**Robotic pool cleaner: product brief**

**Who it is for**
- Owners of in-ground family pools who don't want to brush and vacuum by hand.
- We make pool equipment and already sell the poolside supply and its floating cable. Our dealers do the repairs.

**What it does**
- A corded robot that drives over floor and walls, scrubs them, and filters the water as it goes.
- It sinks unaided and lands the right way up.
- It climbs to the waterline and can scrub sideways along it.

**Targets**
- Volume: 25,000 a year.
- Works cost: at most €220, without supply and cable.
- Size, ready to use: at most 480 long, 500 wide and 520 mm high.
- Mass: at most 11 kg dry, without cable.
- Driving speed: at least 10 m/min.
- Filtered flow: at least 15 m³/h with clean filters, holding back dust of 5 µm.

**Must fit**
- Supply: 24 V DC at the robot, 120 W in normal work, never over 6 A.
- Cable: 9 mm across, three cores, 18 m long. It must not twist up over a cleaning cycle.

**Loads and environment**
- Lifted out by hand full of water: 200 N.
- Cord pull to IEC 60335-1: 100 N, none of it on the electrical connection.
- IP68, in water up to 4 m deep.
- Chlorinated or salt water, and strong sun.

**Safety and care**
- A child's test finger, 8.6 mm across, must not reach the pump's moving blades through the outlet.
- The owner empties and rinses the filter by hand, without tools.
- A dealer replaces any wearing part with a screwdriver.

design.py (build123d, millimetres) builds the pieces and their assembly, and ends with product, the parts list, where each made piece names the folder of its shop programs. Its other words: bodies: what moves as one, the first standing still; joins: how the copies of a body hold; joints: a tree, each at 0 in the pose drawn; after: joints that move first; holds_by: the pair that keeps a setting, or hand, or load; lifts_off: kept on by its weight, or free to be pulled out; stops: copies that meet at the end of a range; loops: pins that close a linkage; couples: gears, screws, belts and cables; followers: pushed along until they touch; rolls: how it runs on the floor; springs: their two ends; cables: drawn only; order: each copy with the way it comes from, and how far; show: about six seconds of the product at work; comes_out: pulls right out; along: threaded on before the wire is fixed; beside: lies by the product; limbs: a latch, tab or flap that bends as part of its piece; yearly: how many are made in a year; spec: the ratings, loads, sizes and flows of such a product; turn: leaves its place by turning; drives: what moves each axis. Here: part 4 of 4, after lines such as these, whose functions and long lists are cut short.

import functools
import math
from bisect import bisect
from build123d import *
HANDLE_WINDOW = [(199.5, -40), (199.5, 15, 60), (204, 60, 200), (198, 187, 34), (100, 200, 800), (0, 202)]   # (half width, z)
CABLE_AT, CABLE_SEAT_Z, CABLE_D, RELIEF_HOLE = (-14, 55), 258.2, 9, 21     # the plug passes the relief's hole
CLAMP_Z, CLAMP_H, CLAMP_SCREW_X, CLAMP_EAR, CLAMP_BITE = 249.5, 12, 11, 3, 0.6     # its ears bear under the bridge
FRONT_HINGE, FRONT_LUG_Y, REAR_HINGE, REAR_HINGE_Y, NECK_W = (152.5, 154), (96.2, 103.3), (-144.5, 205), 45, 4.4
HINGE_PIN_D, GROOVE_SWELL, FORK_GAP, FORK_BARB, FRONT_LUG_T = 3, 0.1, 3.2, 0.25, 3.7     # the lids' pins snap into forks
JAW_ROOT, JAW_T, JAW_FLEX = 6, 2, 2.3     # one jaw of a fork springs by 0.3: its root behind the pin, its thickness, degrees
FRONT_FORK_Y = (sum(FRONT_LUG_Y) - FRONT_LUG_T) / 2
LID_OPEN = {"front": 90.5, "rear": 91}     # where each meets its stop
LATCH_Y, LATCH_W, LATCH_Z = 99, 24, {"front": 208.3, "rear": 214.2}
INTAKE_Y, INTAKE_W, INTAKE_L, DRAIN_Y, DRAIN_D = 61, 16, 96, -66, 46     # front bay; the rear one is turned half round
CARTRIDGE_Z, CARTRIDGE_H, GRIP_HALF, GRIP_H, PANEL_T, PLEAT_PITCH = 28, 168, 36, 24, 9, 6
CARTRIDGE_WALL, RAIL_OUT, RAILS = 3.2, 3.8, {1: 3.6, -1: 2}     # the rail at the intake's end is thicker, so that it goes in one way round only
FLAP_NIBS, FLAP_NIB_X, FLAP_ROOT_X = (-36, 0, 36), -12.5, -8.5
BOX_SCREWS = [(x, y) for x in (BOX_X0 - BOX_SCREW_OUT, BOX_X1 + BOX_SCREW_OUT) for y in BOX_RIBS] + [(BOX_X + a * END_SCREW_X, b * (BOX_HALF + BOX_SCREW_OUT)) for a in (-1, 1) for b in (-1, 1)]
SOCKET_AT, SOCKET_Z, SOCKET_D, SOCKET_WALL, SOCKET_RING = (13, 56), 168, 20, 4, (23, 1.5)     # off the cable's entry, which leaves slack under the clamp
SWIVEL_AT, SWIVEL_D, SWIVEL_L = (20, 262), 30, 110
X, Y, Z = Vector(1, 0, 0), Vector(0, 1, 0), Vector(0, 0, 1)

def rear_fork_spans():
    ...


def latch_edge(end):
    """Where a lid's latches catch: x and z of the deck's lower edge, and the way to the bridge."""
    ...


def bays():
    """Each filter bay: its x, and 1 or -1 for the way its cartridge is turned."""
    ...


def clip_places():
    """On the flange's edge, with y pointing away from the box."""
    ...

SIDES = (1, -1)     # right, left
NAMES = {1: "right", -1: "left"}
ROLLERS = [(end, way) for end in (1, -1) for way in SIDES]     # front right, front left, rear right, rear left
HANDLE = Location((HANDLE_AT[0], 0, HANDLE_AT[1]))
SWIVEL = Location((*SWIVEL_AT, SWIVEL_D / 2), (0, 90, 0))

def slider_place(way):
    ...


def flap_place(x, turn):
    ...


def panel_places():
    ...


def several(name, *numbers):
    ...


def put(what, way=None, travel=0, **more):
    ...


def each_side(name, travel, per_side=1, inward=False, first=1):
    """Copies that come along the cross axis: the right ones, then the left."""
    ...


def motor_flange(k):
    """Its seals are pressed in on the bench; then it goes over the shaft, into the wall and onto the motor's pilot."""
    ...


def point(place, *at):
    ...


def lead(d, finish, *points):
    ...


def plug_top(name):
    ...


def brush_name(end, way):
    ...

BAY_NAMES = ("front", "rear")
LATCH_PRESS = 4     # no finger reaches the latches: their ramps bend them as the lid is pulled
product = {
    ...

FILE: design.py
    "limbs": [
        *[{"name": f"{end} {NAMES[way]} latch", "of": f"{end.capitalize()} lid-1", "box": [[x - 4, -way * LATCH_Y - LATCH_W, z - 6], [x + 4, -way * LATCH_Y + LATCH_W, z + 22]], "at": [x - inward, -way * LATCH_Y, z + 22], "axis": [0, inward, 0], "range": [0, LATCH_PRESS]}
          for end in BAY_NAMES for x, z, inward in [latch_edge(end)] for way in SIDES],
        *[{"name": f"front {NAMES[way]} jaw", "of": "Chassis-1", "box": [[x - JAW_ROOT, -way * FRONT_FORK_Y - 3, z - 5], [x + 5, -way * FRONT_FORK_Y + 3, z - 1]], "at": [x - JAW_ROOT, -way * FRONT_FORK_Y, z - (FORK_GAP + JAW_T) / 2], "axis": [0, 1, 0], "range": [0, JAW_FLEX]}
          for x, z in [FRONT_HINGE] for way in SIDES],
        *[{"name": f"rear jaw {k}", "of": "Upper frame-1", "box": [[x + 1, min(span) - 0.1, z - JAW_ROOT], [x + 5, max(span) + 0.1, z + 4.3]], "at": [x + (FORK_GAP + JAW_T) / 2, sum(span) / 2, z - JAW_ROOT], "axis": [0, 1, 0], "range": [0, JAW_FLEX]}
          for x, z in [REAR_HINGE] for k, span in enumerate(rear_fork_spans(), 1)],
        *[{"name": f"{end} intake flap", "of": f"Intake flap-{k}", "box": [[FLAP_ROOT_X, -INTAKE_L, -1], [11, INTAKE_L, 3]], "at": point(flap_place(x, turn), FLAP_ROOT_X, 0, 0.5), "axis": [0, -turn, 0], "range": [0, 70]} for k, (end, (x, turn)) in enumerate(zip(BAY_NAMES, bays()), 1)],
    ],
    "rolls": {"along": [1, 0, 0], "wheels": [[brush_name(*r), f"Climbing ring-{k}"] for k, r in enumerate(ROLLERS, 1)], "driven_by": brush_name(1, 1)},
    "drives": [
        *[{"joint": f"{NAMES[way]} drive", "by": [f"Gearmotor-{k}", f"Gearmotor shaft-{k}"], "rated": 1.3, "peak": 4, "speed": 450, "brake": False} for k, way in enumerate(SIDES, 1)],
        {"joint": "impeller", "by": ["Pump motor-1", "Pump rotor-1"], "rated": 0.159, "peak": 0.5, "speed": 18000, "brake": False},
    ],
    # Rail 24 V, 6 A: poolside supply (left out) > floating cable, 3 x 1.5 mm2 > swivel, plug and socket, 10 A each > J1 > fuse F1, 6.3 A > shunt R10. The supply's switch stops all three drives.
    # Rail 12 V, 10 mA: regulator U8, for the gate driver U7. Rail 3.3 V, 60 mA: regulator U1, for the controller U2, the gyroscope U3, the current monitor U6, the amplifier U9 and the Hall sensors. The cable's third core carries data to U2.
    # Right gearmotor, 0.9 A, 2.7 A stalled: bridge U4 > J2 > six-core lead, which brings its two Hall signals back. Left gearmotor: U5 > J3, likewise.
    # Pump motor, 3.2 A, 10 A stalled: U2's timer 14 > U7 > switch Q1 and shunt R3 > J4 > two-core lead. U9 amplifies the shunt's voltage twenty times for U2.
    # When the whole rail passes 5.7 A in R10, U6 ends the pump's pulse without U2, so even two stalled tracks (5.4 A) keep it under 6 A. U2 reads both shunts, and stops a drive that has jammed.
    # There are no brakes. Each motor's heat goes through its wetted flange, 0.9 K/W: the pump's 25 W warm it by 20 K. Of the 18 m of cable only the first half metre is drawn
    # The leads from the lid are 350 long and lie coiled, so that they are plugged in with the lid standing beside the box.
    "cables": [
        lead(CABLE_D, "#2a7fd0 plastic", ((*SOCKET_AT, SOCKET_Z + 22), Z), ((*CABLE_AT, CLAMP_Z - CLAMP_H), Z), ((*CABLE_AT, CLAMP_Z), Z), ((*CABLE_AT, CABLE_SEAT_Z + 50), Z), ((-26, 105, 352), (-0.3, 1, 0)), ((-52, 215, 290), (-0.1, 0.6, -1)), ((-62, 258, 90), (0, 0.1, -1)), ((*SWIVEL_AT, SWIVEL_D / 2), X)),
        {"d": CABLE_D, "finish": "#2a7fd0 plastic", "through": [["swivel", point(SWIVEL, 0, 0, SWIVEL_L), [1, 0, 0]], ["swivel", point(SWIVEL, 0, 0, SWIVEL_L + 40), [1, 0, 0]]]},
        lead(4, "red plastic", ((*SOCKET_AT, SOCKET_Z - 17), -Z), ((6, 74, 136), Y), ((4, 102, 133), Y), ((17, 115, 130), X), ((30, 102, 127), -Y), ((30, 54, 122), -Y), ((17, 41, 119), -X),
             ((4, 54, 116), Y), ((4, 100, 111), Y), ((17, 113, 108), X), ((30, 100, 105), -Y), ((20, 74, 98), (-0.4, -1, -0.6)), (plug_top("supply"), -Z)),
        lead(4, "black rubber", ((-46, 36.3, 124), -Y), ((-46, 24, 106), -Z), ((-40, 42, 90), (0.5, 1, -0.2)), ((-14, 60, 90), (1, 0.2, 0)), (plug_top("left motor"), -Z)),
        lead(4, "black rubber", ((-46, -36.3, 124), Y), ((-46, -24, 106), -Z), ((-36, -42, 91), (0.7, -1, -0.1)), ((1, -50, 92), X), (plug_top("right motor"), -Z)),
        lead(4, "red plastic", ((14, -28.2, 104), (0.45, -0.9, 0)), ((28, -62, 100), -Y), ((28, -96, 100), -Y), ((27, -116, 122), Z), ((24, -96, 144), Y), ((20, -68, 144), Y), ((16, -48, 126), -Z),
             ((14, -66, 108), -Y), ((12, -92, 108), -Y), ((9, -106, 122), Z), ((7, -88, 137), Y), ((5, -70, 116), -Z), (plug_top("pump"), -Z)),
    ],
    "order": [
        put("Motor box-1"), put("Controller board-1", Z, 110), put(several("Board screw", 4), Z, 110),
        *[put([f"Gearmotor-{k}", f"Gearmotor shaft-{k}"], path=[[0, 26 * way, 0], [0, 0, 80]]) for k, way in enumerate(SIDES, 1)],
        *[step for k in (1, 2) for step in motor_flange(k)], *each_side("Sealing washer", 20, 4), *each_side("Gearmotor screw", 40, 4),
        put("Cord seal-1", Z, 10),
        {"group": "pump", "steps": [
            put("Box lid-1"), put(["Pump motor-1", "Pump rotor-1"], -Z, 60), *motor_flange(3), put(several("Sealing washer", 9, 10, 11, 12), Z, 55), put(several("Pump screw", 4), Z, 60),
            put("Socket seal-1", Z, 40), put("Cable socket-1", Z, 55), put("Socket nut-1", -Z, 100)]},
        put("@pump", Z, 90), put(several("Box screw", len(BOX_SCREWS)), Z, 70),
        *[put(f"Box clip-{k}", place.y_axis.direction, 20) for k, place in enumerate(clip_places(), 1)],
        put("Impeller-1", Z, 25), put("Impeller screw-1", Z, 20), put("Impeller guide-1", Z, 45), put(several("Shroud screw", 4), Z, 80),
        {"group": "tub", "steps": [
            put("Chassis-1"), put(several("Ballast", 2), Z, 220), put(several("Ballast screw", 4), Z, 220),
            put(several("Drain flap", 2), -Z, 20), put(several("Flap washer", 2), -Z, 20), put(several("Flap screw", 2), -Z, 30), put("Body float-1", X, 90), put("Body float-2", -X, 90)]},
        put("@tub", -Z, 190), put(several("Foot screw", 4), -Z, 50),
        *[step for k, end in enumerate((1, -1), 1) for step in (
            *[{"group": brush_name(end, way), "steps": [put(f"Brush-{i}"), put(f"Climbing ring-{i}", -way * Y, 60), put(f"Brush tube-{i}", -way * Y, 150), put(f"End wheel-{i}", -way * Y, 25)]} for i, way in enumerate(SIDES, 2 * k - 1)],
            {"group": f"roller {k}", "steps": [put(f"Centre support-{k}"), put(f"Centre axle-{k}", Y, 40), *[put(f"@{brush_name(end, way)}", -way * Y, 25) for way in SIDES]]},
            put(f"@roller {k}", end * X, 100), *each_side("Bush", 20, first=2 * k - 1))],

        put(several("Support screw", 4), -Z, 30),
        *each_side("Drive pin", 60),
        *[step for k, way in enumerate(SIDES, 1) for step in (
            {"group": f"pulley {k}", "steps": [put(f"Drive pulley-{k}"), put([f"Bearing outer ring-{k}", f"Bearing inner ring-{k}"], -way * Y, 12)]}, put(f"@pulley {k}", -way * Y, 45),
            put(f"Track-{k}", in_place="threaded"), put(several("Guide wheel", k, k + 2), -way * Y, 45))],      # the endless track is stretched over its wheels
        *each_side("Side plate", 25), *each_side("Plate screw", 30, 2),
        *[step for k, (x, turn) in enumerate(bays(), 1) for step in (
            *[{"group": f"panel {i}", "steps": [put(f"Panel frame-{i}"), put(f"Pleated cloth-{i}", -s * turn * X, 15)]} for i, s in enumerate((1, -1), 2 * k - 1)],
            {"group": f"cartridge {k}", "steps": [
                put(f"Cartridge-{k}"), put(f"Intake flap-{k}", path=[[0, 0, 10], [50, 0, 0]]),
                *[put(f"@panel {i}", turn={"at": point(panel_places()[i - 1], 0, CARTRIDGE_WALL, PANEL_T), "axis": [0, s * turn, 0], "angle": 3}, path=[[0, 0, 4], [s * turn * 15, 0, 0]]) for i, s in enumerate((1, -1), 2 * k - 1)],
                *[put(several(name, 2 * k - 1, 2 * k), Z, 25) for name in ("Button ring", "Panel button", "Button washer", "Button screw")]]},
            put(f"@cartridge {k}", Z, 290))],
        put("Cable plug-1", Z, 110),      # the cable has been passed through strain relief and frame, which wait on it
        {"group": "clamp", "steps": [put("Cable clamp-1"), put("Cable clamp-2", Y, 10), put("Clamp screw-1", -Y, 20), put("Clamp screw-2", Y, 20)]}, put("@clamp", Z, 40),
        *[{"group": f"guide {k}", "steps": [put(f"Slider-{k}"), put(f"Handle pin-{k}", way * Y, 55), put(f"Catch spring-{k}", slider_place(way).z_axis.direction, 20), put(f"Catch ball-{k}", slider_place(way).z_axis.direction, 10),
                                            put(f"Handle guide-{k}", -way * Y, 55, aside={f"Catch ball-{k}": [0, 0, -1.1]})]} for k, way in enumerate(SIDES, 1)],
        {"group": "whole handle", "steps": [      # on the bench each pin is pushed home in its foot through the slider's open back, and screwed from outside
            put("Handle-1"), *each_side("Handle float", 145), *[put(f"@guide {k}", way * Y, 25) for k, way in enumerate(SIDES, 1)],
            *each_side("Pin washer", 40), *each_side("Pin screw", 40), put("Right cap-1", -Y, 40), put("Left cap-1", Y, 40), *each_side("Cap screw", 30, inward=True)]},
        put("@whole handle", Z, 140), *each_side("Guide screw", 50, 2),
        put("Right cover-1", -Y, 110), put("Left cover-1", Y, 110), put(several("Lower cover screw", 4), -Z, 40),
        put("Upper frame-1", path=[[0, 0, 80], [340, 0, 0]]),      # from here on the handle is swung down, out of the driver's way
        put(several("Frame screw", 1, 2), path=[[0, 0, 90], [-100, 0, 0]]), put(several("Frame screw", 3, 4), Z, 90), put("Grille-1", Z, 70), put("Grille screw-1", Z, 80), put("Strain relief-1", Z, 40),
        *[{"group": f"{end} lid", "steps": [put(f"{end.capitalize()} lid-1"), *each_side(f"{end.capitalize()} hinge pin", 15)]} for end in BAY_NAMES],
        put("@front lid", path=[[0.6, 0, -0.12], [7.4, 0, 0], [0, 0, 70], [150, 0, 0]]), put("@rear lid", path=[[0.12, 0, 0.6], [0, 0, 60], [-150, 0, 0]]),
        put("Front panel-1", X, 80), put(several("Panel screw", 1, 2), X, 80), put("Front trim-1", X, 60), put("Rear panel-1", -X, 90), put(several("Panel screw", 3, 4), -X, 90),
        put(["Swivel body-1", "Swivel rotor-1"], Y, 40),
    ],
    "show": [
        {"move": {"right slider": -4.5, "left slider": 11}, "seconds": 1},
        {"move": {"right drive": 540, "left drive": 540, "impeller": 2880, "front intake flap": 60, "rear intake flap": 60, "handle.turn": -15, "swivel": 180}, "seconds": 2.5, "steady": True},
        {"move": {"right drive": 0, "left drive": 0, "impeller": 5760, "handle.turn": 15}, "seconds": 2.5, "steady": True},
        {"move": {"right slider": 0, "left slider": 0, "handle.turn": -45, "front intake flap": 0, "rear intake flap": 0, "front right latch": LATCH_PRESS, "front left latch": LATCH_PRESS}, "seconds": 0.6},
        {"move": {"front lid": LID_OPEN["front"]}, "seconds": 0.8},
        {"move": {"front cartridge": 120}, "seconds": 0.8},
        {"move": {"button 1": 90, "button 2": 90}, "seconds": 0.4},
    ],
    "beside": ["Swivel body-1", "Swivel rotor-1"],     # it hangs in the cable, which the handle pushes aside
    "spec": {"grams": 10000,
             "size": [430, None, 460], "volts": 24, "watts": 120, "ip": 68,
             "loads": [{"on": "Handle-1", "newtons": 200, "way": [0, 0, 1], "at": point(HANDLE, 0, 0, HANDLE_WINDOW[-1][1])},     # lifted out full of water
                       {"on": "Cable clamp-1", "newtons": 100, "way": [0, 0, 1], "at": [*CABLE_AT, CLAMP_Z - CLAMP_H / 2]}]},     # the cord test of IEC 60335-1
}
